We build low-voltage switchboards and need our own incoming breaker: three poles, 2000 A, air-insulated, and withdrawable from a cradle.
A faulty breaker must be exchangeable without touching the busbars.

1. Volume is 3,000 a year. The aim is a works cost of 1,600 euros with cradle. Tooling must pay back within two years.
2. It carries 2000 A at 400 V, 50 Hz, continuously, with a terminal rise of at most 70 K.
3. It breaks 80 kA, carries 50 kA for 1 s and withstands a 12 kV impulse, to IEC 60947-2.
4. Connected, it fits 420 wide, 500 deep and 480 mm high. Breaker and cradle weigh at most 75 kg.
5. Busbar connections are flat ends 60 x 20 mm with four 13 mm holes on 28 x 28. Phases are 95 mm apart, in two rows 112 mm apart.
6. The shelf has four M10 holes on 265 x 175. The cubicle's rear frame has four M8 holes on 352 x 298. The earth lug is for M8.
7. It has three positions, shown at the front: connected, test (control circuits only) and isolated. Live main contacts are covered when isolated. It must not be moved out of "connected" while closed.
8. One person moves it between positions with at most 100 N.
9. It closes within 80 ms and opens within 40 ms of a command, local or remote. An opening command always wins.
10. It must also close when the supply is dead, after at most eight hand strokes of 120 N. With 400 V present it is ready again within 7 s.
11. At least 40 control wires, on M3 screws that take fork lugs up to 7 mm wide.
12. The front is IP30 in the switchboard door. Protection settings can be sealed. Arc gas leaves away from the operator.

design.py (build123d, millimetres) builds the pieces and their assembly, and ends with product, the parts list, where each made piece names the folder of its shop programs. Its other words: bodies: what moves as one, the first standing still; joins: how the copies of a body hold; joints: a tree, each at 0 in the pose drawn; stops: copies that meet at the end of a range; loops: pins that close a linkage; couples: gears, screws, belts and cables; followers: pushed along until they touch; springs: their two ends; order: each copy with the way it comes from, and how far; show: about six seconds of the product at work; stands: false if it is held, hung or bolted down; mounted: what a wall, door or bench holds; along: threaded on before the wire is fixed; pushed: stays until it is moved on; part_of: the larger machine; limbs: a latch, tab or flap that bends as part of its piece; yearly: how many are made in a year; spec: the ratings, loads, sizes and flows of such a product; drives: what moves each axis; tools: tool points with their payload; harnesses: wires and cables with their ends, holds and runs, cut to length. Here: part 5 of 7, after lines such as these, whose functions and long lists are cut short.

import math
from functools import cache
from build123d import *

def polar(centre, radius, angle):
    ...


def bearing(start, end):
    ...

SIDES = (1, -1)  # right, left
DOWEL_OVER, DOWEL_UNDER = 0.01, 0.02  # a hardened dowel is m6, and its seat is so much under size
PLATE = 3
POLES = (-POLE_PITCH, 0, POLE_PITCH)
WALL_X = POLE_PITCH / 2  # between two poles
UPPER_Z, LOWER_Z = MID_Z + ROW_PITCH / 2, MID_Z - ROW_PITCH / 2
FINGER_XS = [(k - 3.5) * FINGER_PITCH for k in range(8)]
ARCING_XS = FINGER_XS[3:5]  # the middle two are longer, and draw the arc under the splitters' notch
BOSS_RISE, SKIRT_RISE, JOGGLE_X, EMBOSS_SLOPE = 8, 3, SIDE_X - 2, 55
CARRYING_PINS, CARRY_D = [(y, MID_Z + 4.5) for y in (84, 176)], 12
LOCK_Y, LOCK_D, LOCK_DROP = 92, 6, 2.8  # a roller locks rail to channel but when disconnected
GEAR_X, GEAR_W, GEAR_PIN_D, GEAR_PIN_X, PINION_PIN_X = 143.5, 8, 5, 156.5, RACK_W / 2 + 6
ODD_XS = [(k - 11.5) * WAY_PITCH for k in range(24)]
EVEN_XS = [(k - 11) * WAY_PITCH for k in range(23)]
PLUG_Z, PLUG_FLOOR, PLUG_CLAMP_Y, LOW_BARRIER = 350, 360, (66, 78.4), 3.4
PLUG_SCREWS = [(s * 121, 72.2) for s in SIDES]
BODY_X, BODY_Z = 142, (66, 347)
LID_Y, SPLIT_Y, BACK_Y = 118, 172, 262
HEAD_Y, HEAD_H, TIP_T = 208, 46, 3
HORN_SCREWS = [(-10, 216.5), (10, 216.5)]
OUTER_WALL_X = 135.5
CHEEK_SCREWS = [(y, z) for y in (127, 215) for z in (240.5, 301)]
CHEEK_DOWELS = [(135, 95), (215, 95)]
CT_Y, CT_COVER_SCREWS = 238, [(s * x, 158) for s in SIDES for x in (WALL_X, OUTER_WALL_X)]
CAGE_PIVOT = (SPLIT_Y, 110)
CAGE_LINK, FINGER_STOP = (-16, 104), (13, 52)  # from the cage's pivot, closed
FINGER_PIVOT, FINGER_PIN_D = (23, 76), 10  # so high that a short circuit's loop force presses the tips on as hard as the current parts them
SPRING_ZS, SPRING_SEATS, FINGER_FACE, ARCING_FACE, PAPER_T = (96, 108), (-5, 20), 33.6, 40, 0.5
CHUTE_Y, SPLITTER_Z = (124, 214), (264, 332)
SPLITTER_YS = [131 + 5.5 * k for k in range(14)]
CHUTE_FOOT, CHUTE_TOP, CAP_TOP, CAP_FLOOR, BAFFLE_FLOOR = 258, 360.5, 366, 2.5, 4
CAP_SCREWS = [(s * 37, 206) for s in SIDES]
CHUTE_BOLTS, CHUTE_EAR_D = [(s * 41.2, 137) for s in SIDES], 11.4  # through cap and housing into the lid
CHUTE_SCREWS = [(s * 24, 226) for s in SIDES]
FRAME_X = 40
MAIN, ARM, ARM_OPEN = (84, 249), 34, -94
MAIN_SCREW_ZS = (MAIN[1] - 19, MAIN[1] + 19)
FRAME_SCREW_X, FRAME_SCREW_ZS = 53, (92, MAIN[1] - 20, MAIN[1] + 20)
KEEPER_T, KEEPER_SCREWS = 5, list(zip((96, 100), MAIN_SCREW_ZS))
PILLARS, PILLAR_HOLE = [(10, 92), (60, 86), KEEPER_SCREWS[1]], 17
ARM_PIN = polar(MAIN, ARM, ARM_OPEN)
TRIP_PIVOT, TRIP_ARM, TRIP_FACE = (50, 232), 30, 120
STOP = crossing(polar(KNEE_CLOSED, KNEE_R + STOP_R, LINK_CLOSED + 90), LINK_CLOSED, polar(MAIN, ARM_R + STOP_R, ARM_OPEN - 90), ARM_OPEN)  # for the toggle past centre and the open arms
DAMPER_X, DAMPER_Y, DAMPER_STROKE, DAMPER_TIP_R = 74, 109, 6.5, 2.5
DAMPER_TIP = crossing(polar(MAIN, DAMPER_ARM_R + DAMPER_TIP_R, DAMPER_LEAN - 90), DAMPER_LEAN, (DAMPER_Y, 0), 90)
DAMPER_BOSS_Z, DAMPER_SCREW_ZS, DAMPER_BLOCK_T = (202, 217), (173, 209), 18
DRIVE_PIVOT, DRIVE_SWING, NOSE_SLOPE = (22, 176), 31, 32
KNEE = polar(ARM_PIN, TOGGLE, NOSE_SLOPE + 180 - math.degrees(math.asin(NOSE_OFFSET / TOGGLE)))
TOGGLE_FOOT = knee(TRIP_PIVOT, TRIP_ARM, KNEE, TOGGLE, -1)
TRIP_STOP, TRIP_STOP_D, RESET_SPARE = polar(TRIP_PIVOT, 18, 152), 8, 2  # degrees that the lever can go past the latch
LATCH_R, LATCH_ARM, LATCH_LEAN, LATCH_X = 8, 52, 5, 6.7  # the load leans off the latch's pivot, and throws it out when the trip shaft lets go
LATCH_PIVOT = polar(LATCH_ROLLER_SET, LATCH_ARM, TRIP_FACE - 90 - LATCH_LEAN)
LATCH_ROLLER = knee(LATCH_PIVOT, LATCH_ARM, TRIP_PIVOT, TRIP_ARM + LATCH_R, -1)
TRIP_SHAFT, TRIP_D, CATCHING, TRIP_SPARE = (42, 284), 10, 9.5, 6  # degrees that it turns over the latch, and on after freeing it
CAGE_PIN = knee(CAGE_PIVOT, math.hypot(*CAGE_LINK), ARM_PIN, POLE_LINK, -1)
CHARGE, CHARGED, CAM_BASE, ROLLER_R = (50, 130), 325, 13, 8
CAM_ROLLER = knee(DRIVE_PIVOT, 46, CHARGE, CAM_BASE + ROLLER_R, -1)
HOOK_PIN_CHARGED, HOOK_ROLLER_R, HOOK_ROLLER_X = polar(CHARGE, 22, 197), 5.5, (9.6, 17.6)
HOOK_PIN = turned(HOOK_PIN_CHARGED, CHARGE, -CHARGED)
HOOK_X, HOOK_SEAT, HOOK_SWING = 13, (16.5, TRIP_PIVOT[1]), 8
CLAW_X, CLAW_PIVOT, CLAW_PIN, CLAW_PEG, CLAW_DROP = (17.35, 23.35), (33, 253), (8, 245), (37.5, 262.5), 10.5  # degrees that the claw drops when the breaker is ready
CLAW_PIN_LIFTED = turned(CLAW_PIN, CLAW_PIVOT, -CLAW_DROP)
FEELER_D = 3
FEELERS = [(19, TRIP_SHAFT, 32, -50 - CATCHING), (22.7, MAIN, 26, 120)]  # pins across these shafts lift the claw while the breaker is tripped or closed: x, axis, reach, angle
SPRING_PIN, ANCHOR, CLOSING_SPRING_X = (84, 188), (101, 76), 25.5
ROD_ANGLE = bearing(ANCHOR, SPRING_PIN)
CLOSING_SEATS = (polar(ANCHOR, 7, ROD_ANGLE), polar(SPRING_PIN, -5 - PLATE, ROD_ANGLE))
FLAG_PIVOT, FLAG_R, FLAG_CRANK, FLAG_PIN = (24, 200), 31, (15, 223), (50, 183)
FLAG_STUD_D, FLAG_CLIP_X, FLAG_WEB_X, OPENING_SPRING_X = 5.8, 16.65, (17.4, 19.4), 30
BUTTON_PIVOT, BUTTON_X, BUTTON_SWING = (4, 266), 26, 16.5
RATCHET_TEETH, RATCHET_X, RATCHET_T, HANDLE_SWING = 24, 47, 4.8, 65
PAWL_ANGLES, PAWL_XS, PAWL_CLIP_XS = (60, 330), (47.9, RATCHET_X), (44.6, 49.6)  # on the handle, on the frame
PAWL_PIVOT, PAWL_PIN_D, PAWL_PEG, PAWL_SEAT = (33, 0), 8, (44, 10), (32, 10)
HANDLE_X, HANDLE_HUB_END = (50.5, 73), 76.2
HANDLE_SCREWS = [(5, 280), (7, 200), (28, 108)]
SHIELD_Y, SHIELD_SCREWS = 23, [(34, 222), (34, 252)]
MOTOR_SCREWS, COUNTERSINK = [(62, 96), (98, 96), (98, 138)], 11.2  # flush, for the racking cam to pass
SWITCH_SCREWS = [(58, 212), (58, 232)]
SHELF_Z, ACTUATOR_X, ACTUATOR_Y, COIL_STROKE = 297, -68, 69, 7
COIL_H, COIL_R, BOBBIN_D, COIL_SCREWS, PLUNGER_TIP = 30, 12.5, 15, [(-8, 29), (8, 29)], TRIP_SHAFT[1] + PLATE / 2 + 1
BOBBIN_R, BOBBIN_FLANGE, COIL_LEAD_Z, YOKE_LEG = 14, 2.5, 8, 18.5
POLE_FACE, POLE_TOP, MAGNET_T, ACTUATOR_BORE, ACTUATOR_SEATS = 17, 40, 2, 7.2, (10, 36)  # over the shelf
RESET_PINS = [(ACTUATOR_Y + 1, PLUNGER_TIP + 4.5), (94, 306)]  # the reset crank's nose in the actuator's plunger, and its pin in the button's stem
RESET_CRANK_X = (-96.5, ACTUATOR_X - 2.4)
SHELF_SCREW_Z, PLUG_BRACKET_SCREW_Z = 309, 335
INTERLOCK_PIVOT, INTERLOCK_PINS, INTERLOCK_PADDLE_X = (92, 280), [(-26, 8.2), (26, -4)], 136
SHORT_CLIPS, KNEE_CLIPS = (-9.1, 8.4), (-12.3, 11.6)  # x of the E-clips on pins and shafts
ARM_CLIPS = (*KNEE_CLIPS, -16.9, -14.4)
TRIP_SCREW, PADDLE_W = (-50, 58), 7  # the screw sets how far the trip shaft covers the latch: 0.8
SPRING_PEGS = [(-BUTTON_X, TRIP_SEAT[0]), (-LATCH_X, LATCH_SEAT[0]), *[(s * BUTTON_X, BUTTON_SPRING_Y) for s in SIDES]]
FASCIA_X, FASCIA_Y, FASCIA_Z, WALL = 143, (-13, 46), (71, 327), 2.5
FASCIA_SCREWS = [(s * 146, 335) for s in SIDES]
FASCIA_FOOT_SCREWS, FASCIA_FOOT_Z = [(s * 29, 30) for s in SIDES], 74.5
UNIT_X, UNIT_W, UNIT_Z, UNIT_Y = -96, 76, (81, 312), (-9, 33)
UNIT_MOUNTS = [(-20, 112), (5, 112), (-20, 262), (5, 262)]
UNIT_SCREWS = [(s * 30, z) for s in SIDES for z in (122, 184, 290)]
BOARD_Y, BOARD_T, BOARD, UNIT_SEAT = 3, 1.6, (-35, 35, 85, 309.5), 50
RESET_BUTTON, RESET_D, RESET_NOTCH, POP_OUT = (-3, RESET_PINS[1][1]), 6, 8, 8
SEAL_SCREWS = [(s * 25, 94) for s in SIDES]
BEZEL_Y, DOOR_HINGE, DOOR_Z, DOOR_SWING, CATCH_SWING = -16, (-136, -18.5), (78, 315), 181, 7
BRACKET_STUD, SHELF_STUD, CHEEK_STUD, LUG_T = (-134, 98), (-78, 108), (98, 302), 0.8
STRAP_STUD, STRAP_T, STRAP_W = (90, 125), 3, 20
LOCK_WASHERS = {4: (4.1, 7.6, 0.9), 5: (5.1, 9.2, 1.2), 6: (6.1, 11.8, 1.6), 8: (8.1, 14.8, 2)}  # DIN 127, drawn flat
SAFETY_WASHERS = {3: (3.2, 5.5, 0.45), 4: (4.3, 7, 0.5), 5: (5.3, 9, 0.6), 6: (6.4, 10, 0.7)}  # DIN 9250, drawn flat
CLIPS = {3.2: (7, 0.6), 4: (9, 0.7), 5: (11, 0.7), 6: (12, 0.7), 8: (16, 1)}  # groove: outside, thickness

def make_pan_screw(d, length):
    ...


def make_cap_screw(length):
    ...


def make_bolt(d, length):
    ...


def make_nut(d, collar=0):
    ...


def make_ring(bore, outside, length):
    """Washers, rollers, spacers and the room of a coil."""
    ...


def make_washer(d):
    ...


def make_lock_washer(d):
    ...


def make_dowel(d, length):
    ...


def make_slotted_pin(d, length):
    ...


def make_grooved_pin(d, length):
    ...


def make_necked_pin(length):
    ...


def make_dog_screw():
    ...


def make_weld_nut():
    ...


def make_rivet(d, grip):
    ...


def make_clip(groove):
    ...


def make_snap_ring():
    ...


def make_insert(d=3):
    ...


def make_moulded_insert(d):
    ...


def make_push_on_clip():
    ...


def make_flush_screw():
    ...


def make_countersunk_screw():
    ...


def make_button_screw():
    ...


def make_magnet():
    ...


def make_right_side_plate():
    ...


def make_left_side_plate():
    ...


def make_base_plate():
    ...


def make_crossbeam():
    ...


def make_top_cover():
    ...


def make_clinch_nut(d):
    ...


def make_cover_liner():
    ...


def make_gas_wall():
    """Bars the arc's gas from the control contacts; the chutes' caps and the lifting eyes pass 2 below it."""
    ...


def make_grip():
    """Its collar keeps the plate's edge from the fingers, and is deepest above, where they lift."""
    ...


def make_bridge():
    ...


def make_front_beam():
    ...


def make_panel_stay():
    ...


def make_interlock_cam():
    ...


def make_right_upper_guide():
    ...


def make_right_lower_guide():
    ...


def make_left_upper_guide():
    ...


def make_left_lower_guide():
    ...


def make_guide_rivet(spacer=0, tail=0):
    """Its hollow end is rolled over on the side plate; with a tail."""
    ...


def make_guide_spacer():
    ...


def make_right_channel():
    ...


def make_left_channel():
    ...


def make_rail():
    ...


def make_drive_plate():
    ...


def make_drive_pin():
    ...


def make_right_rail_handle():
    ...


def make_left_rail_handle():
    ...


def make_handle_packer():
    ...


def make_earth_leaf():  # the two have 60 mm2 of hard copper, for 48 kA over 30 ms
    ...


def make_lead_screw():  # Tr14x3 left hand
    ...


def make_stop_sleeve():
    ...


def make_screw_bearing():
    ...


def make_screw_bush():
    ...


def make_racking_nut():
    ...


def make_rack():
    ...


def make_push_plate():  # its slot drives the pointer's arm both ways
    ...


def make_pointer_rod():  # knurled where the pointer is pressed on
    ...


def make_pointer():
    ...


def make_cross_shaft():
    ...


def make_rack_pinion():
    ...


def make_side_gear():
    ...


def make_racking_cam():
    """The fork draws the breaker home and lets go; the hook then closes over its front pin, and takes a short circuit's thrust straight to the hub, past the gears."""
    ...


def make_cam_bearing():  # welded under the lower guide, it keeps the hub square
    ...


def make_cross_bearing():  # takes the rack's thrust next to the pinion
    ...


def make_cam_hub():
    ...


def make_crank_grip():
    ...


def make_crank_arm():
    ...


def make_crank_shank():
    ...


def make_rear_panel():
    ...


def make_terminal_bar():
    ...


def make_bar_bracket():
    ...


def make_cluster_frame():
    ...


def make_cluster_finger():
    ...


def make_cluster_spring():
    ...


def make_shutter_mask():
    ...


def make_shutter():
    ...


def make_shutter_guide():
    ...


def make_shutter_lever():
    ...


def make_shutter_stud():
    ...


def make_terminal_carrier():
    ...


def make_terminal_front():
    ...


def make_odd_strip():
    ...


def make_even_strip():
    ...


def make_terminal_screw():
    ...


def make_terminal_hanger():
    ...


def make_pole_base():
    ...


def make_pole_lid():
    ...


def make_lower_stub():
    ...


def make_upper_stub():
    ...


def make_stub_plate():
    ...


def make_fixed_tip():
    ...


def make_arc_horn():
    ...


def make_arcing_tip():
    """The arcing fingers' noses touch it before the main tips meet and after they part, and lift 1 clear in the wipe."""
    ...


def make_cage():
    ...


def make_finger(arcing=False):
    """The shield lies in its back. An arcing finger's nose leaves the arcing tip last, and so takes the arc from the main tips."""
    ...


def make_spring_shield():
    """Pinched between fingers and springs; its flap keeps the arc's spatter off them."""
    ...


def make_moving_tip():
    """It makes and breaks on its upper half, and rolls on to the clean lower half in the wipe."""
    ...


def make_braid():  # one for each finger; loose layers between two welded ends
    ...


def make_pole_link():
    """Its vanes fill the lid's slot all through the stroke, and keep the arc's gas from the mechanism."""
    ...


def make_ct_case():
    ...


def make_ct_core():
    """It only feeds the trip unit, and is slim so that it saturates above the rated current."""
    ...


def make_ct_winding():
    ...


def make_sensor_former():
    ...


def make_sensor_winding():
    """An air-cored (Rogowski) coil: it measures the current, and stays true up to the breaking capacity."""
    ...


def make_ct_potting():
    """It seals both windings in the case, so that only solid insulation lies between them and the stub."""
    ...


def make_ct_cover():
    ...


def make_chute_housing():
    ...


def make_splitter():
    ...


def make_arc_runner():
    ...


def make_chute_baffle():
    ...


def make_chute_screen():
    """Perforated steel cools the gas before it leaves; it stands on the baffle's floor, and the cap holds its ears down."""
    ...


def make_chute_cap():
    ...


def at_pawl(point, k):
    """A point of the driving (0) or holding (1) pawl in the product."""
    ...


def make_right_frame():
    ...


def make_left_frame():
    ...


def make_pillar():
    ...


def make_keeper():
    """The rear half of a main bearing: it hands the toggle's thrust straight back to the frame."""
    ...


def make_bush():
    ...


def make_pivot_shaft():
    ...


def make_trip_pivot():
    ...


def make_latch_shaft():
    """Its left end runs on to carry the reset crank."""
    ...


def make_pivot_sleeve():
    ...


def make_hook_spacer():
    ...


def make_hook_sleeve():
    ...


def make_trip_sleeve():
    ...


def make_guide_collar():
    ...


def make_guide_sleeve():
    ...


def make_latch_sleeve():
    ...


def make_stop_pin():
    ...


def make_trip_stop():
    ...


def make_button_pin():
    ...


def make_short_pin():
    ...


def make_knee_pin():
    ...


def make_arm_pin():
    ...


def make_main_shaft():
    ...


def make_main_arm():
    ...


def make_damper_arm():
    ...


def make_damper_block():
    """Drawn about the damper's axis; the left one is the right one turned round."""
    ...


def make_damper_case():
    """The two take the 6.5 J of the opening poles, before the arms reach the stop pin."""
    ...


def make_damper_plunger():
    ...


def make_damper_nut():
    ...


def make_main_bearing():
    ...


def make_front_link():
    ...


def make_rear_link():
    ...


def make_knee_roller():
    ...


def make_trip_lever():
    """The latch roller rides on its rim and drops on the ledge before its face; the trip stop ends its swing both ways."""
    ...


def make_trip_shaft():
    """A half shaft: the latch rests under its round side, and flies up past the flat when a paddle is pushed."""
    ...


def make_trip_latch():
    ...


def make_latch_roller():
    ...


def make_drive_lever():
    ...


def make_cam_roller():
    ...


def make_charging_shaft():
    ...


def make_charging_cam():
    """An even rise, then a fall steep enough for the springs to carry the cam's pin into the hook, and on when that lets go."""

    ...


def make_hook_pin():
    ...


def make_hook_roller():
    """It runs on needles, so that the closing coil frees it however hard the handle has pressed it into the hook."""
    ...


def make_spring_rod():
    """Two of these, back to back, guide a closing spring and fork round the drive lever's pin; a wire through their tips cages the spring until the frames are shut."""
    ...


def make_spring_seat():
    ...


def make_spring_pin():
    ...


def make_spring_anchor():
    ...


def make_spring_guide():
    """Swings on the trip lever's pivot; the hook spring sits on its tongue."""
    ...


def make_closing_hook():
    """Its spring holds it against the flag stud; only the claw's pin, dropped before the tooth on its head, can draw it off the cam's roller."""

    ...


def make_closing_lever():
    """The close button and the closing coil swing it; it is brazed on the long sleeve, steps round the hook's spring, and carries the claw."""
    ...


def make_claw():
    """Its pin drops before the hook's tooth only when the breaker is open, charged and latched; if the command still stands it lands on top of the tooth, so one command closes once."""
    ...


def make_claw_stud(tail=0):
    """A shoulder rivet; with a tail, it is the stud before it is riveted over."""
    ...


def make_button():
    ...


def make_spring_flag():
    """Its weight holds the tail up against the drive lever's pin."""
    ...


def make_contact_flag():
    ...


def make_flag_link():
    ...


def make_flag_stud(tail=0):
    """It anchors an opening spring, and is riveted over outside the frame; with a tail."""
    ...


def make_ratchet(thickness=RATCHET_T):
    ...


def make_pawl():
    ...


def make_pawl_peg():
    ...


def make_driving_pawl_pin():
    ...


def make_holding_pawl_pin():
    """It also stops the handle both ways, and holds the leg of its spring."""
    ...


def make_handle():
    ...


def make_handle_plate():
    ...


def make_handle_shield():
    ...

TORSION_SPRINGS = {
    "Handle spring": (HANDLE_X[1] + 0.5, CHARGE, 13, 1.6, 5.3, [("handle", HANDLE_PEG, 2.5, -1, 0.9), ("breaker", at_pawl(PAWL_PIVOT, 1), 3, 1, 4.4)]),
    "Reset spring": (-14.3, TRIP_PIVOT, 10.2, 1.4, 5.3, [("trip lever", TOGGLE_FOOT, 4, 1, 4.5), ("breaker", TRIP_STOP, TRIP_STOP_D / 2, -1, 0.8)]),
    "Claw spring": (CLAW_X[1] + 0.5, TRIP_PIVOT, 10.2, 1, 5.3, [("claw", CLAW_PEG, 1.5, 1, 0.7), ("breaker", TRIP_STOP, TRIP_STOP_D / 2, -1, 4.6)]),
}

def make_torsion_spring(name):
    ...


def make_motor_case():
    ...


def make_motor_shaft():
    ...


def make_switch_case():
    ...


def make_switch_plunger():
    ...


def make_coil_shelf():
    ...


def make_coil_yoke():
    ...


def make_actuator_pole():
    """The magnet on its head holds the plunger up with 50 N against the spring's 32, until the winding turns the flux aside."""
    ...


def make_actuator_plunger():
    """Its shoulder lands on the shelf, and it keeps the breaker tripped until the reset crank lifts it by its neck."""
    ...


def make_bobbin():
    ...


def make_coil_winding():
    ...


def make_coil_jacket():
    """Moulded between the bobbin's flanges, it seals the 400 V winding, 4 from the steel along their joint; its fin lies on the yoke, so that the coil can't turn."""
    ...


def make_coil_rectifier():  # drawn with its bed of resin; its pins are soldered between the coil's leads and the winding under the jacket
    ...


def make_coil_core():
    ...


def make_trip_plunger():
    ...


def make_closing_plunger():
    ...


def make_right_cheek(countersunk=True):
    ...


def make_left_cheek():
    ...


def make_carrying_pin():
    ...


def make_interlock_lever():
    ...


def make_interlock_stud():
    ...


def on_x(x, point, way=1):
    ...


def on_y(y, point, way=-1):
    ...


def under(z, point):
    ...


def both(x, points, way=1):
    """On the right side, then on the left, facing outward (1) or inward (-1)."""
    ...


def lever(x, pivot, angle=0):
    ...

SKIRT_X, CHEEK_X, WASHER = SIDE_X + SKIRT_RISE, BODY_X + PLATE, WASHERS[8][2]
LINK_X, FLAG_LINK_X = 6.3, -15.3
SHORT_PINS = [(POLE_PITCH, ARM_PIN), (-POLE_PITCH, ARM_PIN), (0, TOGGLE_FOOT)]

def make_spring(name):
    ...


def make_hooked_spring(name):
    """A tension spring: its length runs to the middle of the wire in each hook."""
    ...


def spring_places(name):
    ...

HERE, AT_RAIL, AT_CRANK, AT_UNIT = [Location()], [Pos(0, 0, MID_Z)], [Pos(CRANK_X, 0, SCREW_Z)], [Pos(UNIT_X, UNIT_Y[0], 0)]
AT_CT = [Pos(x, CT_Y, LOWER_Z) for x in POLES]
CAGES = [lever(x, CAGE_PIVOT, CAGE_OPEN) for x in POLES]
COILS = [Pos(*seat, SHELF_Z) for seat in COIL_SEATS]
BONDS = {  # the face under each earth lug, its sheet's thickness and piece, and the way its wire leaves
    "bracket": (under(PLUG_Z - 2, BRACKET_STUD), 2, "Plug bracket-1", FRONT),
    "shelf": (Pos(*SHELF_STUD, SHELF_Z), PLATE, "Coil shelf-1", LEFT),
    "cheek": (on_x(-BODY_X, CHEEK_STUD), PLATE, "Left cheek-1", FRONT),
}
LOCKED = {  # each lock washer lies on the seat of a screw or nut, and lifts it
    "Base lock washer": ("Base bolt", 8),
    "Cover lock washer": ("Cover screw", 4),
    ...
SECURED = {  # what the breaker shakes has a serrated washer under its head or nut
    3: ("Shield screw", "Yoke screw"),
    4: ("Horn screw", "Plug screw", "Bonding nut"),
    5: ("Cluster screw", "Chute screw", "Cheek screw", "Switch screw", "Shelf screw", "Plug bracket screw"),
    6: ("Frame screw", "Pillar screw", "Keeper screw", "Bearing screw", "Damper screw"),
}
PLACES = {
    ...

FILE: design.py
    "Horn screw": [Pos(x + u, y, UPPER_Z + HEAD_H / 2 + 2) for x in POLES for u, y in HORN_SCREWS],
    "Cage": CAGES,
    "Cage pivot": [on_x(x - 40, CAGE_PIVOT) for x in POLES],
    "Finger pin": [at * on_x(-32.5, FINGER_PIVOT) for at in CAGES],
    "Finger stop": [at * on_x(-32.5, FINGER_STOP) for at in CAGES],
    "Cage pin": [on_x(x - 16, CAGE_PIN) for x in POLES],
    "Finger": [at * Pos(x, 0, 0) for at in CAGES for x in FINGER_XS if x not in ARCING_XS],
    "Arcing finger": [at * Pos(x, 0, 0) for at in CAGES for x in ARCING_XS],
    "Moving tip": [at * Pos(x, FINGER_FACE, UPPER_Z - CAGE_PIVOT[1]) for at in CAGES for x in FINGER_XS],
    "Contact spring": spring_places("Contact spring"),
    "Spring shield": CAGES,
    "Braid": [Pos(x + u, 0, 0) for x in POLES for u in FINGER_XS],
    "Pole link": [lever(x, ARM_PIN, bearing(ARM_PIN, CAGE_PIN)) for x in POLES],
    "Transformer case": AT_CT,
    "Transformer core": AT_CT,
    "Transformer winding": AT_CT,
    "Sensor former": AT_CT,
    "Sensor winding": AT_CT,
    "Transformer potting": AT_CT,
    "Transformer cover": [Pos(0, BACK_Y, 0)],
    "Transformer screw": [on_y(BACK_Y + 2, p, 1) for p in CT_COVER_SCREWS],
    "Chute housing": [Pos(x, 0, 0) for x in POLES],
    "Arc runner": [Pos(x, SPLITTER_YS[0], SPLITTER_Z[0]) for x in POLES],
    "Splitter": [Pos(x, y, SPLITTER_Z[0]) for x in POLES for y in SPLITTER_YS[1:]],
    "Chute baffle": [Pos(x, 0, SPLITTER_Z[1]) for x in POLES],
    "Chute screen": [Pos(x, sum(CHUTE_Y) / 2, SPLITTER_Z[1] + BAFFLE_FLOOR) for x in POLES],
    "Chute cap": [Pos(x, 0, CHUTE_TOP) for x in POLES],
    "Cap screw": [Pos(x + u, y, CHUTE_TOP + CAP_FLOOR) for x in POLES for u, y in CAP_SCREWS],
    "Chute screw": [Pos(x + u, y, BODY_Z[1] + 5) for x in POLES for u, y in CHUTE_SCREWS],
    "Chute bolt": [Pos(x + u, y, CHUTE_TOP + CAP_FLOOR) for x in POLES for u, y in CHUTE_BOLTS],
    "Right cheek": HERE,
    "Left cheek": HERE,
    "Cheek dowel": both(BODY_X - 7, CHEEK_DOWELS),
    "Cheek screw": both(CHEEK_X, CHEEK_SCREWS),
    "Carrying pin": both(0, CARRYING_PINS),
    # Mechanism
    "Right frame": HERE,
    "Left frame": HERE,
    "Frame screw": [on_y(LID_Y - PLATE, (s * FRAME_SCREW_X, z)) for s in SIDES for z in FRAME_SCREW_ZS],
    "Pillar": [lever(0, p) for p in PILLARS],
    "Pillar screw": [on_x(s * (FRAME_X + PLATE + KEEPER_T * (p in KEEPER_SCREWS)), p, s) for p in PILLARS for s in SIDES],
    "Keeper": [lever(s * (FRAME_X + PLATE + KEEPER_T / 2), MAIN) for s in SIDES],
    "Keeper screw": both(FRAME_X + PLATE + KEEPER_T, KEEPER_SCREWS[:1]),
    "Keeper nut": both(FRAME_X, KEEPER_SCREWS[:1], -1),
    "Foot nut": [Pos(*p, FASCIA_FOOT_Z + PLATE) for p in FASCIA_FOOT_SCREWS],
    "Bush": both(FRAME_X, [CHARGE]),
    "Pivot shaft": [lever(0, DRIVE_PIVOT)],
    "Pivot sleeve": [on_x(-4.1, DRIVE_PIVOT, -1)],
    "Hook spacer": [on_x(4.1, DRIVE_PIVOT)],
    "Hook sleeve": [on_x(HOOK_X + 2.1, DRIVE_PIVOT)],
    "Trip pivot": [lever(0, TRIP_PIVOT)],
    "Trip sleeve": [on_x(-4.1, TRIP_PIVOT, -1)],
    "Guide collar": [on_x(4.1, TRIP_PIVOT)],
    "Guide sleeve": [on_x(HOOK_X + 2.1, TRIP_PIVOT)],
    "Stop pin": [lever(0, STOP)],
    "Main shaft": [lever(0, MAIN)],
    "Main arm": [lever(x + s * LINK_X, MAIN) for x in POLES for s in SIDES],
    "Main bearing": [lever(s * OUTER_WALL_X, MAIN) for s in SIDES],
    "Bearing screw": [on_y(LID_Y - 12, (s * OUTER_WALL_X, z)) for s in SIDES for z in MAIN_SCREW_ZS],
    "Damper arm": [lever(s * DAMPER_X, MAIN) for s in SIDES],
    "Damper block": [Pos(s * DAMPER_X, DAMPER_Y, 0) * Rot(0, 0, 90 - 90 * s) for s in SIDES],
    "Damper screw": [on_y(LID_Y - DAMPER_BLOCK_T, (s * FRAME_SCREW_X, z)) for s in SIDES for z in DAMPER_SCREW_ZS],
    "Damper case": [lever(s * DAMPER_X, DAMPER_TIP) for s in SIDES],
    "Damper plunger": [lever(s * DAMPER_X, DAMPER_TIP) for s in SIDES],
    "Damper nut": [Pos(s * DAMPER_X, DAMPER_Y, DAMPER_BOSS_Z[0]) * Rot(180, 0, 30) for s in SIDES],
    "Short pin": [lever(x, p) for x, p in SHORT_PINS],
    "Short pin clip": [on_x(x + k, p) for x, p in SHORT_PINS for k in SHORT_CLIPS],
    "Arm pin": [lever(0, ARM_PIN)],
    "Arm pin clip": [on_x(x, ARM_PIN) for x in ARM_CLIPS],
    "Trip lever": [lever(0, TRIP_PIVOT)],
    "Trip stop": [lever(0, TRIP_STOP)],
    "Reset spring": [lever(*TORSION_SPRINGS["Reset spring"][:2])],
    "Front link": [lever(s * LINK_X, TOGGLE_FOOT, bearing(TOGGLE_FOOT, KNEE)) for s in SIDES],
    "Rear link": [lever(s * 10, KNEE, bearing(KNEE, ARM_PIN)) for s in SIDES],
    "Knee pin": [lever(0, KNEE)],
    "Knee clip": [on_x(x, KNEE) for x in KNEE_CLIPS],
    "Knee roller": [on_x(-4, KNEE)],
    "Trip shaft": [lever(0, TRIP_SHAFT, -CATCHING)],
    "Trip spring": spring_places("Trip spring"),
    "Trip screw": [Pos(*TRIP_SCREW, TRIP_SHAFT[1] + PLATE / 2 + 16)],
    "Trip nut": [Pos(*TRIP_SCREW, SHELF_Z)],
    "Latch shaft": [lever(0, LATCH_PIVOT)],
    "Latch sleeve": both(LATCH_X + 1.6, [LATCH_PIVOT]),
    "Trip latch": [lever(s * LATCH_X, LATCH_PIVOT) for s in SIDES],
    "Latch pin": [on_x(-8, LATCH_ROLLER)],
    "Latch bearing": [on_x(-5, LATCH_ROLLER)],
    "Latch roller": [on_x(-5, LATCH_ROLLER)],
    "Latch spring": spring_places("Latch spring"),
    "Drive lever": [lever(0, DRIVE_PIVOT)],
    "Roller axle": [on_x(-10, CAM_ROLLER)],
    "Cam roller": both(4.2, [CAM_ROLLER]),
    "Spring pin": [on_x(-39.5, SPRING_PIN)],
    "Flag pin": [on_x(-4, FLAG_PIN)],
    "Spring rod": [lever(s * CLOSING_SPRING_X, ANCHOR, ROD_ANGLE) * Rot(0, turn, 0) for s in SIDES for turn in (0, 180)],
    "Spring seat": [lever(s * CLOSING_SPRING_X, CLOSING_SEATS[1], ROD_ANGLE - 90) for s in SIDES],
    "Spring anchor": [lever(0, ANCHOR)],
    "Closing spring": spring_places("Closing spring"),
    "Opening spring": [at * Rot(0, 0, 90) for at in spring_places("Opening spring")],
    "Charging shaft": [lever(0, CHARGE)],
    "Charging cam": [lever(s * 7, CHARGE) for s in SIDES],
    "Hook pin": [lever(0, HOOK_PIN)],
    "Hook bearing": [on_x(HOOK_ROLLER_X[0], HOOK_PIN)],
    "Hook roller": [on_x(HOOK_ROLLER_X[0], HOOK_PIN)],
    "Closing hook": [lever(HOOK_X, DRIVE_PIVOT)],
    "Claw pin": [on_x(CLAW_X[1] - 12, CLAW_PIN_LIFTED)],
    "Closing lever": [lever(0, DRIVE_PIVOT)],
    "Claw": [lever(0, CLAW_PIVOT)],
    "Claw stud": [lever(0, CLAW_PIVOT)],
    "Claw peg": [on_x(CLAW_X[0] + 0.6, CLAW_PEG)],
    "Claw spring": [lever(*TORSION_SPRINGS["Claw spring"][:2])],
    "Feeler pin": [lever(x, polar(centre, reach, way), way + 90) for x, centre, reach, way in FEELERS],
    "Hook spring": spring_places("Hook spring"),
    "Spring guide": [lever(HOOK_X, TRIP_PIVOT)],
    "Button pin": [lever(0, BUTTON_PIVOT)],
    "Open button": [lever(-BUTTON_X, BUTTON_PIVOT)],
    "Close button": [lever(BUTTON_X, BUTTON_PIVOT)],
    "Button spring": spring_places("Button spring"),
    "Flag stud": both(0, [FLAG_PIVOT]),
    "Flag clip": both(FLAG_CLIP_X, [FLAG_PIVOT]),
    "Spring flag": [lever(0, FLAG_PIVOT)],
    "Contact flag": [lever(0, FLAG_PIVOT)],
    "Flag crank pin": [on_x(-FLAG_WEB_X[1], FLAG_CRANK)],
    "Flag link": [Pos(FLAG_LINK_X, 0, 0)],
    "Ratchet": [lever(RATCHET_X, CHARGE)],
    "Ratchet shim": [on_x(RATCHET_X + RATCHET_T / 2 + 0.05, CHARGE)],
    "Pawl": [lever(x, CHARGE, angle) for x, angle in zip(PAWL_XS, PAWL_ANGLES)],
    "Driving pawl pin": [lever(0, at_pawl(PAWL_PIVOT, 0))],
    "Holding pawl pin": [lever(0, at_pawl(PAWL_PIVOT, 1))],
    "Pawl clip": [on_x(x, at_pawl(PAWL_PIVOT, k)) for k, x in enumerate(PAWL_CLIP_XS)],
    "Pawl peg": [on_x(x, at_pawl(PAWL_PEG, k), way) * Rot(0, 0, way * PAWL_ANGLES[k]) for k, (x, way) in enumerate(((HANDLE_X[0], -1), (FRAME_X + PLATE, 1)))],
    "Pawl spring": spring_places("Pawl spring"),
    "Handle": [lever(0, CHARGE)],
    "Handle plate": [lever(0, CHARGE)],
    "Handle screw": [on_x(HANDLE_X[0], p, -1) for p in HANDLE_SCREWS],
    "Handle shield": HERE,
    "Shield screw": [on_x(FRAME_X + PLATE + 1.5, p) for p in SHIELD_SCREWS],
    "Handle spring": [lever(*TORSION_SPRINGS["Handle spring"][:2])],
    "Motor case": HERE,
    "Motor shaft": [lever(0, CHARGE)],
    "Motor screw": [on_x(CHEEK_X, p) for p in MOTOR_SCREWS],
    "Interlock lever": [lever(CHEEK_X + 0.2, INTERLOCK_PIVOT)],
    "Interlock pin": [on_x(x, (INTERLOCK_PIVOT[0] + y, INTERLOCK_PIVOT[1] + z), way) for (y, z), x, way in zip(INTERLOCK_PINS, (CHEEK_X + 2.2, CHEEK_X + 0.3), (-1, 1))],
    "Interlock stud": [on_x(CHEEK_X, INTERLOCK_PIVOT)],
    # Controls
    "Switch case": HERE,
    "Switch plunger": HERE,
    "Switch screw": [on_x(CHEEK_X, p) for p in SWITCH_SCREWS],
    "Coil shelf": HERE,
    "Shelf screw": [on_y(LID_Y - PLATE, (s * WALL_X, SHELF_SCREW_Z)) for s in SIDES],
    "Spring peg": [under(SHELF_Z, p) for p in SPRING_PEGS],
    "Coil core": COILS[:2],
    "Bobbin": COILS,
    "Coil winding": [at * Pos(0, 0, BOBBIN_FLANGE) for at in COILS[:2]],
    "Coil jacket": COILS[:2],
    "Coil rectifier": [at * Pos(0, 0, 20) for at in COILS[:2]],
    "Actuator winding": [COILS[2] * Pos(0, 0, BOBBIN_FLANGE)],
    "Coil yoke": COILS[:2],
    "Yoke screw": [at * Pos(*p, sheet) for at, sheet in zip(COILS, (PLATE, PLATE, 2)) for p in COIL_SCREWS],
    "Closing plunger": COILS[:1],
    "Trip plunger": COILS[1:2],
    "Plunger clip": [at * Pos(0, 0, -PLATE - CLIPS[3.2][1]) for at in COILS[:2]],
    "Plunger spring": spring_places("Plunger spring"),
    "Actuator plunger": COILS[2:],
    "Actuator spring": spring_places("Actuator spring"),
    "Actuator pole": COILS[2:],
    "Actuator magnet": [COILS[2] * Pos(0, 0, POLE_TOP)],
    "Actuator yoke": COILS[2:],
    "Reset crank": [lever(0, LATCH_PIVOT)],
    "Reset pin": [on_x(RESET_CRANK_X[0] + 2, RESET_PINS[1], -1)],
    "Reset clip": [on_x(RESET_CRANK_X[0] - 0.9, LATCH_PIVOT)],
    "Plug bracket": HERE,
    "Fascia nut": [on_y(55, p, 1) for p in FASCIA_SCREWS],
    "Plug nut": [under(PLUG_Z - 2, p) for p in PLUG_SCREWS],
    "Plug bracket screw": [on_y(LID_Y - 2, (s * WALL_X, PLUG_BRACKET_SCREW_Z)) for s in SIDES],
    "Control plug": [Pos(0, 0, PLUG_Z)],
    "Sliding contact": [Pos(x, 0, PLUG_FLOOR) for x in ODD_XS + EVEN_XS],
    "Plug clamp": [Pos(0, 0, PLUG_FLOOR)],
    "Plug screw": [Pos(*p, PLUG_FLOOR) for p in PLUG_SCREWS],
    "Bonding stud": [face * Pos(0, 0, -sheet) for face, sheet, *_ in BONDS.values()],
    "Bonding nut": [face * Pos(0, 0, LUG_T) for face, *_ in BONDS.values()],
    "Earth strap": HERE,
    "Strap stud": [on_x(-FRAME_X, STRAP_STUD, -1), on_x(-CHEEK_X, STRAP_STUD)],
    "Strap nut": [on_x(-FRAME_X - PLATE - STRAP_T, STRAP_STUD, -1), on_x(STRAP_T - BODY_X, STRAP_STUD)],
    # Fascia and trip unit
    "Fascia": HERE,
    "Fascia screw": [on_y(FASCIA_Y[1] + 4, p) for p in FASCIA_SCREWS] + [under(FASCIA_Z[0], p) for p in FASCIA_FOOT_SCREWS],
    "Door": HERE,
    "Door pin": [Pos(*DOOR_HINGE, z) for z in (DOOR_Z[0] - 4.2, DOOR_Z[1] - 5.8)],
    "Trip unit case": [Pos(UNIT_X, 0, 0)],
    "Trip unit back": [Pos(UNIT_X, 0, 0)],
    "Trip unit board": [Pos(UNIT_X, BOARD_Y + BOARD_T, 0) * Rot(90, 0, 0)],
    "Trip unit screw": [on_y(BOARD_Y + 5, (UNIT_X + x, z), 1) for x, z in UNIT_SCREWS],
    "Mounting screw": [on_y(UNIT_SEAT + PLATE, (UNIT_X + x, z), 1) for x, z in UNIT_MOUNTS],
    "Display lens": AT_UNIT,
    "Keypad": AT_UNIT,
    "Reset button": [Pos(UNIT_X + RESET_BUTTON[0], 0, RESET_BUTTON[1])],
    "Key cover": AT_UNIT,
    "Seal insert": [on_y(UNIT_Y[0], (UNIT_X + x, z)) for x, z in SEAL_SCREWS],
    "Seal screw": [on_y(UNIT_Y[0] - 4.5, (UNIT_X + x, z)) for x, z in SEAL_SCREWS],
}
for washer, (fastener, d) in LOCKED.items():
    PLACES = {washer: PLACES[fastener], **PLACES, fastener: [seat * Pos(0, 0, LOCK_WASHERS[d][2]) for seat in PLACES[fastener]]}
for d, fasteners in SECURED.items():
    PLACES = {f"Safety washer M{d}": [seat for name in fasteners for seat in PLACES[name]], **PLACES}
    PLACES.update({name: [seat * Pos(0, 0, SAFETY_WASHERS[d][2]) for seat in PLACES[name]] for name in fasteners})
MOULDED_IN = {"Pole base": {"Base insert": 5, "Cover insert": 4}, "Pole lid": {"Lid insert": 5, "Frame insert": 6, "Chute insert": 4}}  # and their threads


def placed(name, piece):
    return [place * piece for place in PLACES[name]]


def inserts_of(moulding):
    return [copy for name, d in MOULDED_IN[moulding].items() for copy in placed(name, make_moulded_insert(d))]


if __name__ == "__main__":
    assembly = Compound(children=[
        *placed("Right side plate", make_right_side_plate()),  # Right side plate
        *placed("Left side plate", make_left_side_plate()),  # Left side plate
        *placed("Base plate", make_base_plate()),  # Base plate
        *placed("Crossbeam", make_crossbeam()),  # Crossbeam
        *placed("Beam nut", make_clinch_nut(5)),  # Beam nut
        *placed("Base nut", make_weld_nut()),  # Base nut
        *placed("Base washer", make_washer(8)),  # Base washer
        *placed("Base lock washer", make_lock_washer(8)),  # Base lock washer
        *placed("Base bolt", make_bolt(8, 20)),  # Base bolt
        *placed("Earth stud", make_bolt(8, 30)),  # Earth stud
        *placed("Earth nut", make_nut(8)),  # Earth nut
        *placed("Earth washer", make_washer(8)),  # Earth washer
        *placed("Earth lock washer", make_lock_washer(8)),  # Earth lock washer
        *placed("Top cover", make_top_cover()),  # Top cover
        *placed("Cover nut", make_clinch_nut(4)),  # Cover nut
        *placed("Cover lock washer", make_lock_washer(4)),  # Cover lock washer
        *placed("Cover screw", make_pan_screw(4, 10)),  # Cover screw
        *placed("Cover liner", make_cover_liner()),  # Cover liner
        *placed("Liner rivet", make_rivet(3, 3.5)),  # Liner rivet
        *placed("Gas wall", make_gas_wall()),  # Gas wall
        *placed("Gas wall rivet", make_rivet(3, 4.5)),  # Gas wall rivet
        *placed("Grip", make_grip()),  # Grip
        *placed("Bridge", make_bridge()),  # Bridge
        *placed("Bridge nut", make_clinch_nut(5)),  # Bridge nut
        *placed("Bridge washer", make_washer(5)),  # Bridge washer
        *placed("Bridge lock washer", make_lock_washer(5)),  # Bridge lock washer
        *placed("Bridge screw", make_pan_screw(5, 12)),  # Bridge screw
        *placed("Front beam", make_front_beam()),  # Front beam
        *placed("Beam screw", make_pan_screw(5, 20)),  # Beam screw
        *placed("Panel stay", make_panel_stay()),  # Panel stay
        *placed("Stay washer", make_washer(6)),  # Stay washer
        *placed("Stay lock washer", make_lock_washer(6)),  # Stay lock washer
        *placed("Stay nut", make_nut(6)),  # Stay nut
        *placed("Interlock cam", make_interlock_cam()),  # Interlock cam
        *placed("Interlock insert", make_insert(4)),  # Interlock insert
        *placed("Interlock lock washer", make_lock_washer(4)),  # Interlock lock washer
        *placed("Interlock screw", make_pan_screw(4, 8)),  # Interlock screw
        *placed("Right upper guide", make_right_upper_guide()),  # Right upper guide
        *placed("Right lower guide", make_right_lower_guide()),  # Right lower guide
        *placed("Left upper guide", make_left_upper_guide()),  # Left upper guide
        *placed("Left lower guide", make_left_lower_guide()),  # Left lower guide
        *placed("Cam bearing", make_cam_bearing()),  # Cam bearing
        *placed("Guide rivet", make_guide_rivet()),  # Guide rivet
        *placed("Guide spacer", make_guide_spacer()),  # Guide spacer
        *placed("Boss rivet", make_guide_rivet(BOSS_RISE)),  # Boss rivet
        *placed("Guide screw", make_pan_screw(5, 20)),  # Guide screw
        *placed("Guide washer", make_washer(5)),  # Guide washer
        *placed("Guide lock washer", make_lock_washer(5)),  # Guide lock washer
        *placed("Guide nut", make_nut(5)),  # Guide nut
        *placed("Channel stop", make_dog_screw()),  # Channel stop
        *placed("Earth leaf", make_earth_leaf()),  # Earth leaf
        *placed("Earth leaf screw", make_button_screw()),  # Earth leaf screw
        *placed("Right channel", make_right_channel()),  # Right channel
        *placed("Left channel", make_left_channel()),  # Left channel
        *placed("Rail stop", make_grooved_pin(5, 8)),  # Rail stop
        *placed("Drive plate", make_drive_plate()),  # Drive plate
        *placed("Drive pin", make_drive_pin()),  # Drive pin
        *placed("Lock roller", make_dowel(LOCK_D, 6)),  # Lock roller
        *placed("Rail", make_rail()),  # Rail
        *placed("Handle packer", make_handle_packer()),  # Handle packer
        *placed("Right rail handle", make_right_rail_handle()),  # Right rail handle
        *placed("Left rail handle", make_left_rail_handle()),  # Left rail handle
        *placed("Lead screw", make_lead_screw()),  # Lead screw
        *placed("Stop sleeve", make_stop_sleeve()),  # Stop sleeve
        *placed("Screw bearing", make_screw_bearing()),  # Screw bearing
        *placed("Screw bush", make_screw_bush()),  # Screw bush
        *placed("Thrust washer", make_washer(8)),  # Thrust washer
        *placed("Thrust nut", make_nut(8, 2.4)),  # Thrust nut
        *placed("Racking nut", make_racking_nut()),  # Racking nut
        *placed("Rack", make_rack()),  # Rack
        *placed("Push plate", make_push_plate()),  # Push plate
        *placed("Pointer rod", make_pointer_rod()),  # Pointer rod
        *placed("Pointer clip", make_push_on_clip()),  # Pointer clip
        *placed("Pointer", make_pointer()),  # Pointer
        *placed("Cross shaft", make_cross_shaft()),  # Cross shaft
        *placed("Cross bearing", make_cross_bearing()),  # Cross bearing
        *placed("Cross bearing screw", make_cap_screw(16)),  # Cross bearing screw
        *placed("Rack pinion", make_rack_pinion()),  # Rack pinion
        *placed("Side gear", make_side_gear()),  # Side gear
        *placed("Gear pin", make_slotted_pin(GEAR_PIN_D, 22)),  # Gear pin
        *placed("Racking cam", make_racking_cam()),  # Racking cam
        *placed("Cam hub", make_cam_hub()),  # Cam hub
        *placed("Hub ring", make_snap_ring()),  # Hub ring
        *placed("Crank grip", make_crank_grip()),  # Crank grip
        *placed("Crank arm", make_crank_arm()),  # Crank arm
        *placed("Crank shank", make_crank_shank()),  # Crank shank
        *placed("Crank pin", make_slotted_pin(4, 12)),  # Crank pin
        *placed("Rear panel", make_rear_panel()),  # Rear panel
        *placed("Mask insert", make_moulded_insert(4)),  # Mask insert
        *placed("Panel washer", make_washer(8)),  # Panel washer
        *placed("Panel lock washer", make_lock_washer(8)),  # Panel lock washer
        *placed("Panel bolt", make_bolt(8, 25)),  # Panel bolt
        *placed("Panel nut", make_nut(8)),  # Panel nut
        *placed("Terminal bar", make_terminal_bar()),  # Terminal bar
        *placed("Bar bracket", make_bar_bracket()),  # Bar bracket
        *placed("Bar pin", make_slotted_pin(5, 26)),  # Bar pin
        *placed("Bracket screw", make_pan_screw(5, 16)),  # Bracket screw
        *placed("Bracket nut", make_nut(5)),  # Bracket nut
        *placed("Cluster frame", make_cluster_frame()),  # Cluster frame
        *placed("Cluster screw", make_pan_screw(5, 12)),  # Cluster screw
        *placed("Cluster finger", make_cluster_finger()),  # Cluster finger
        *placed("Cluster spring", make_cluster_spring()),  # Cluster spring
        *placed("Cluster pin", make_slotted_pin(5, 70)),  # Cluster pin
        *placed("Shutter mask", make_shutter_mask()),  # Shutter mask
        *placed("Mask screw", make_pan_screw(4, 8)),  # Mask screw
        *placed("Shutter", make_shutter()),  # Shutter
        *placed("Shutter pin", make_necked_pin(10)),  # Shutter pin
        *placed("Mask pin", make_necked_pin(12)),  # Mask pin
        *placed("Shutter guide", make_shutter_guide()),  # Shutter guide
        *placed("Shutter spring", make_hooked_spring("Shutter spring")),  # Shutter spring
        *placed("Shutter lever", make_shutter_lever()),  # Shutter lever
        *placed("Lever pin", make_grooved_pin(6, 14)),  # Lever pin
        *placed("Shutter stud", make_shutter_stud()),  # Shutter stud
        *placed("Stud clip", make_clip(8)),  # Stud clip
        *placed("Stud washer", make_washer(8)),  # Stud washer
        *placed("Stud lock washer", make_lock_washer(8)),  # Stud lock washer
        *placed("Stud nut", make_nut(8)),  # Stud nut
        *placed("Terminal carrier", make_terminal_carrier()),  # Terminal carrier
        *placed("Terminal front", make_terminal_front()),  # Terminal front
        *placed("Odd strip", make_odd_strip()),  # Odd strip
        *placed("Even strip", make_even_strip()),  # Even strip
        *placed("Terminal insert", make_insert()),  # Terminal insert
        *placed("Terminal screw", make_terminal_screw()),  # Terminal screw
        *placed("Carrier washer", make_washer(5)),  # Carrier washer
        *placed("Carrier lock washer", make_lock_washer(5)),  # Carrier lock washer
        *placed("Carrier screw", make_pan_screw(5, 12)),  # Carrier screw
        *placed("Post screw", make_pan_screw(4, 22)),  # Post screw
        *placed("Post nut", make_nut(4)),  # Post nut
        *placed("Terminal hanger", make_terminal_hanger()),  # Terminal hanger
        *placed("Hanger nut", make_clinch_nut(5)),  # Hanger nut
        *placed("Hanger washer", make_washer(5)),  # Hanger washer
        *placed("Hanger lock washer", make_lock_washer(5)),  # Hanger lock washer
        *placed("Hanger screw", make_pan_screw(5, 10)),  # Hanger screw
        *placed("Pole base", make_pole_base()),  # Pole base
        *placed("Base insert", make_moulded_insert(5)),  # Base insert
        *placed("Cover insert", make_moulded_insert(4)),  # Cover insert
        *placed("Pole lid", make_pole_lid()),  # Pole lid
        *placed("Lid insert", make_moulded_insert(5)),  # Lid insert
        *placed("Frame insert", make_moulded_insert(6)),  # Frame insert
        *placed("Chute insert", make_moulded_insert(4)),  # Chute insert
        *placed("Body bolt", make_cap_screw(130)),  # Body bolt
        *placed("Body washer", make_washer(6)),  # Body washer
        *placed("Body nut", make_nut(6, 1.8)),  # Body nut
        *placed("Upper stub", make_upper_stub()),  # Upper stub
        *placed("Lower stub", make_lower_stub()),  # Lower stub
        *placed("Stub plate", make_stub_plate()),  # Stub plate
        *placed("Stub washer", make_ring(6.4, 12, 0.5)),  # Stub washer
        *placed("Stub screw", make_cap_screw(20)),  # Stub screw
        *placed("Fixed tip", make_fixed_tip()),  # Fixed tip
        *placed("Arc horn", make_arc_horn()),  # Arc horn
        *placed("Arcing tip", make_arcing_tip()),  # Arcing tip
        *placed("Horn screw", make_pan_screw(4, 8)),  # Horn screw
        *placed("Cage", make_cage()),  # Cage
        *placed("Cage pivot", make_dowel(10, 80)),  # Cage pivot
        *placed("Finger pin", make_dowel(FINGER_PIN_D + DOWEL_OVER, 65)),  # Finger pin
        *placed("Finger stop", make_grooved_pin(6, 65)),  # Finger stop
        *placed("Cage pin", make_grooved_pin(8, 32)),  # Cage pin
        *placed("Finger", make_finger()),  # Finger
        *placed("Arcing finger", make_finger(arcing=True)),  # Arcing finger
        *placed("Moving tip", make_moving_tip()),  # Moving tip
        *placed("Contact spring", make_spring("Contact spring")),  # Contact spring
        *placed("Spring shield", make_spring_shield()),  # Spring shield
        *placed("Braid", make_braid()),  # Braid
        *placed("Pole link", make_pole_link()),  # Pole link
        *placed("Transformer case", make_ct_case()),  # Transformer case
        *placed("Transformer core", make_ct_core()),  # Transformer core
        *placed("Transformer winding", make_ct_winding()),  # Transformer winding
        *placed("Sensor former", make_sensor_former()),  # Sensor former
        *placed("Sensor winding", make_sensor_winding()),  # Sensor winding
        *placed("Transformer potting", make_ct_potting()),  # Transformer potting
        *placed("Transformer cover", make_ct_cover()),  # Transformer cover
        *placed("Transformer screw", make_pan_screw(4, 8)),  # Transformer screw
        *placed("Chute housing", make_chute_housing()),  # Chute housing
        *placed("Arc runner", make_arc_runner()),  # Arc runner
        *placed("Splitter", make_splitter()),  # Splitter
        *placed("Chute baffle", make_chute_baffle()),  # Chute baffle
        *placed("Chute screen", make_chute_screen()),  # Chute screen

        *placed("Chute cap", make_chute_cap()),  # Chute cap
        *placed("Cap screw", make_pan_screw(3.5, 13)),  # Cap screw
        *placed("Chute screw", make_pan_screw(5, 12)),  # Chute screw
        *placed("Chute bolt", make_pan_screw(4, 22)),  # Chute bolt
        *placed("Right cheek", make_right_cheek()),  # Right cheek
        *placed("Left cheek", make_left_cheek()),  # Left cheek
        *placed("Cheek dowel", make_grooved_pin(8, 10)),  # Cheek dowel
        *placed("Cheek screw", make_pan_screw(5, 12)),  # Cheek screw
        *placed("Carrying pin", make_carrying_pin()),  # Carrying pin
        *placed("Right frame", make_right_frame()),  # Right frame
        *placed("Left frame", make_left_frame()),  # Left frame
        *placed("Frame screw", make_cap_screw(16)),  # Frame screw
        *placed("Pillar", make_pillar()),  # Pillar
        *placed("Pillar screw", make_bolt(6, 16)),  # Pillar screw
        *placed("Keeper", make_keeper()),  # Keeper
        *placed("Keeper screw", make_cap_screw(14)),  # Keeper screw
        *placed("Keeper nut", make_clinch_nut(6)),  # Keeper nut
        *placed("Foot nut", make_clinch_nut(5)),  # Foot nut
        *placed("Bush", make_bush()),  # Bush
        *placed("Pivot shaft", make_pivot_shaft()),  # Pivot shaft
        *placed("Pivot sleeve", make_pivot_sleeve()),  # Pivot sleeve
        *placed("Hook spacer", make_hook_spacer()),  # Hook spacer
        *placed("Hook sleeve", make_hook_sleeve()),  # Hook sleeve
        *placed("Trip pivot", make_trip_pivot()),  # Trip pivot
        *placed("Trip sleeve", make_trip_sleeve()),  # Trip sleeve
        *placed("Guide collar", make_guide_collar()),  # Guide collar
        *placed("Guide sleeve", make_guide_sleeve()),  # Guide sleeve
        *placed("Stop pin", make_stop_pin()),  # Stop pin
        *placed("Main shaft", make_main_shaft()),  # Main shaft
        *placed("Main arm", make_main_arm()),  # Main arm
        *placed("Main bearing", make_main_bearing()),  # Main bearing
        *placed("Bearing screw", make_cap_screw(25)),  # Bearing screw
        *placed("Damper arm", make_damper_arm()),  # Damper arm
        *placed("Damper block", make_damper_block()),  # Damper block
        *placed("Damper screw", make_cap_screw(30)),  # Damper screw
        *placed("Damper case", make_damper_case()),  # Damper case
        *placed("Damper plunger", make_damper_plunger()),  # Damper plunger
        *placed("Damper nut", make_damper_nut()),  # Damper nut
        *placed("Short pin", make_short_pin()),  # Short pin
        *placed("Short pin clip", make_clip(6)),  # Short pin clip
        *placed("Arm pin", make_arm_pin()),  # Arm pin
        *placed("Arm pin clip", make_clip(6)),  # Arm pin clip
        *placed("Trip lever", make_trip_lever()),  # Trip lever
        *placed("Trip stop", make_trip_stop()),  # Trip stop
        *placed("Reset spring", make_torsion_spring("Reset spring")),  # Reset spring
        *placed("Front link", make_front_link()),  # Front link
        *placed("Rear link", make_rear_link()),  # Rear link
        *placed("Knee pin", make_knee_pin()),  # Knee pin
        *placed("Knee clip", make_clip(6)),  # Knee clip
        *placed("Knee roller", make_knee_roller()),  # Knee roller
        *placed("Trip shaft", make_trip_shaft()),  # Trip shaft
        *placed("Trip spring", make_spring("Trip spring")),  # Trip spring
        *placed("Trip screw", make_pan_screw(4, 16)),  # Trip screw
        *placed("Trip nut", make_nut(4)),  # Trip nut
        *placed("Latch shaft", make_latch_shaft()),  # Latch shaft
        *placed("Latch sleeve", make_latch_sleeve()),  # Latch sleeve
        *placed("Trip latch", make_trip_latch()),  # Trip latch
        *placed("Latch pin", make_dowel(8 + DOWEL_OVER, 16)),  # Latch pin
        *placed("Latch bearing", make_ring(8 + DOWEL_OVER, 11 + DOWEL_OVER, 10)),  # Latch bearing
        *placed("Latch roller", make_latch_roller()),  # Latch roller
        *placed("Latch spring", make_spring("Latch spring")),  # Latch spring
        *placed("Drive lever", make_drive_lever()),  # Drive lever
        *placed("Roller axle", make_dowel(8 + DOWEL_OVER, 20)),  # Roller axle
        *placed("Cam roller", make_cam_roller()),  # Cam roller
        *placed("Spring pin", make_spring_pin()),  # Spring pin
        *placed("Flag pin", make_grooved_pin(4, 24)),  # Flag pin
        *placed("Spring rod", make_spring_rod()),  # Spring rod
        *placed("Spring seat", make_spring_seat()),  # Spring seat
        *placed("Spring anchor", make_spring_anchor()),  # Spring anchor
        *placed("Closing spring", make_spring("Closing spring")),  # Closing spring
        *placed("Opening spring", make_hooked_spring("Opening spring")),  # Opening spring
        *placed("Charging shaft", make_charging_shaft()),  # Charging shaft
        *placed("Charging cam", make_charging_cam()),  # Charging cam
        *placed("Hook pin", make_hook_pin()),  # Hook pin
        *placed("Hook bearing", make_ring(5, 8, 8)),  # Hook bearing
        *placed("Hook roller", make_hook_roller()),  # Hook roller
        *placed("Closing hook", make_closing_hook()),  # Closing hook
        *placed("Claw pin", make_grooved_pin(3, 12)),  # Claw pin
        *placed("Closing lever", make_closing_lever()),  # Closing lever
        *placed("Claw", make_claw()),  # Claw
        *placed("Claw stud", make_claw_stud()),  # Claw stud
        *placed("Claw peg", make_grooved_pin(3, 8)),  # Claw peg
        *placed("Claw spring", make_torsion_spring("Claw spring")),  # Claw spring
        *placed("Feeler pin", make_grooved_pin(FEELER_D, 35)),  # Feeler pin
        *placed("Hook spring", make_spring("Hook spring")),  # Hook spring
        *placed("Spring guide", make_spring_guide()),  # Spring guide
        *placed("Button pin", make_button_pin()),  # Button pin
        *placed("Open button", make_button()),  # Open button
        *placed("Close button", make_button()),  # Close button
        *placed("Button spring", make_spring("Button spring")),  # Button spring
        *placed("Flag stud", make_flag_stud()),  # Flag stud
        *placed("Flag clip", make_clip(5)),  # Flag clip
        *placed("Spring flag", make_spring_flag()),  # Spring flag
        *placed("Contact flag", make_contact_flag()),  # Contact flag
        *placed("Flag crank pin", make_grooved_pin(3, 5)),  # Flag crank pin
        *placed("Flag link", make_flag_link()),  # Flag link
        *placed("Ratchet", make_ratchet()),  # Ratchet
        *placed("Ratchet shim", make_ring(16, 22, 1)),  # Ratchet shim
        *placed("Pawl", make_pawl()),  # Pawl
        *placed("Driving pawl pin", make_driving_pawl_pin()),  # Driving pawl pin
        *placed("Holding pawl pin", make_holding_pawl_pin()),  # Holding pawl pin
        *placed("Pawl clip", make_clip(6)),  # Pawl clip
        *placed("Pawl peg", make_pawl_peg()),  # Pawl peg
        *placed("Pawl spring", make_spring("Pawl spring")),  # Pawl spring
        *placed("Handle", make_handle()),  # Handle
        *placed("Handle plate", make_handle_plate()),  # Handle plate
        *placed("Handle screw", make_flush_screw()),  # Handle screw
        *placed("Handle shield", make_handle_shield()),  # Handle shield
        *placed("Shield screw", make_pan_screw(3, 6)),  # Shield screw
        *placed("Handle spring", make_torsion_spring("Handle spring")),  # Handle spring
        *placed("Motor case", make_motor_case()),  # Motor case
        *placed("Motor shaft", make_motor_shaft()),  # Motor shaft
        *placed("Motor screw", make_countersunk_screw()),  # Motor screw
        *placed("Interlock lever", make_interlock_lever()),  # Interlock lever
        *placed("Interlock pin", make_grooved_pin(5, 16)),  # Interlock pin
        *placed("Interlock stud", make_interlock_stud()),  # Interlock stud
        *placed("Switch case", make_switch_case()),  # Switch case
        *placed("Switch plunger", make_switch_plunger()),  # Switch plunger
        *placed("Switch screw", make_pan_screw(5, 12)),  # Switch screw
        *placed("Coil shelf", make_coil_shelf()),  # Coil shelf
        *placed("Shelf screw", make_pan_screw(5, 12)),  # Shelf screw
        *placed("Spring peg", make_grooved_pin(2.5, 6)),  # Spring peg
        *placed("Coil core", make_coil_core()),  # Coil core
        *placed("Bobbin", make_bobbin()),  # Bobbin
        *placed("Coil winding", make_coil_winding()),  # Coil winding
        *placed("Coil jacket", make_coil_jacket()),  # Coil jacket
        *placed("Coil rectifier", make_coil_rectifier()),  # Coil rectifier
        *placed("Actuator winding", make_coil_winding()),  # Actuator winding
        *placed("Coil yoke", make_coil_yoke()),  # Coil yoke
        *placed("Yoke screw", make_pan_screw(3, 8)),  # Yoke screw
        *placed("Closing plunger", make_closing_plunger()),  # Closing plunger
        *placed("Trip plunger", make_trip_plunger()),  # Trip plunger
        *placed("Plunger clip", make_clip(3.2)),  # Plunger clip
        *placed("Plunger spring", make_spring("Plunger spring")),  # Plunger spring
        *placed("Actuator plunger", make_actuator_plunger()),  # Actuator plunger
        *placed("Actuator spring", make_spring("Actuator spring")),  # Actuator spring
        *placed("Actuator pole", make_actuator_pole()),  # Actuator pole
        *placed("Actuator magnet", make_magnet()),  # Actuator magnet
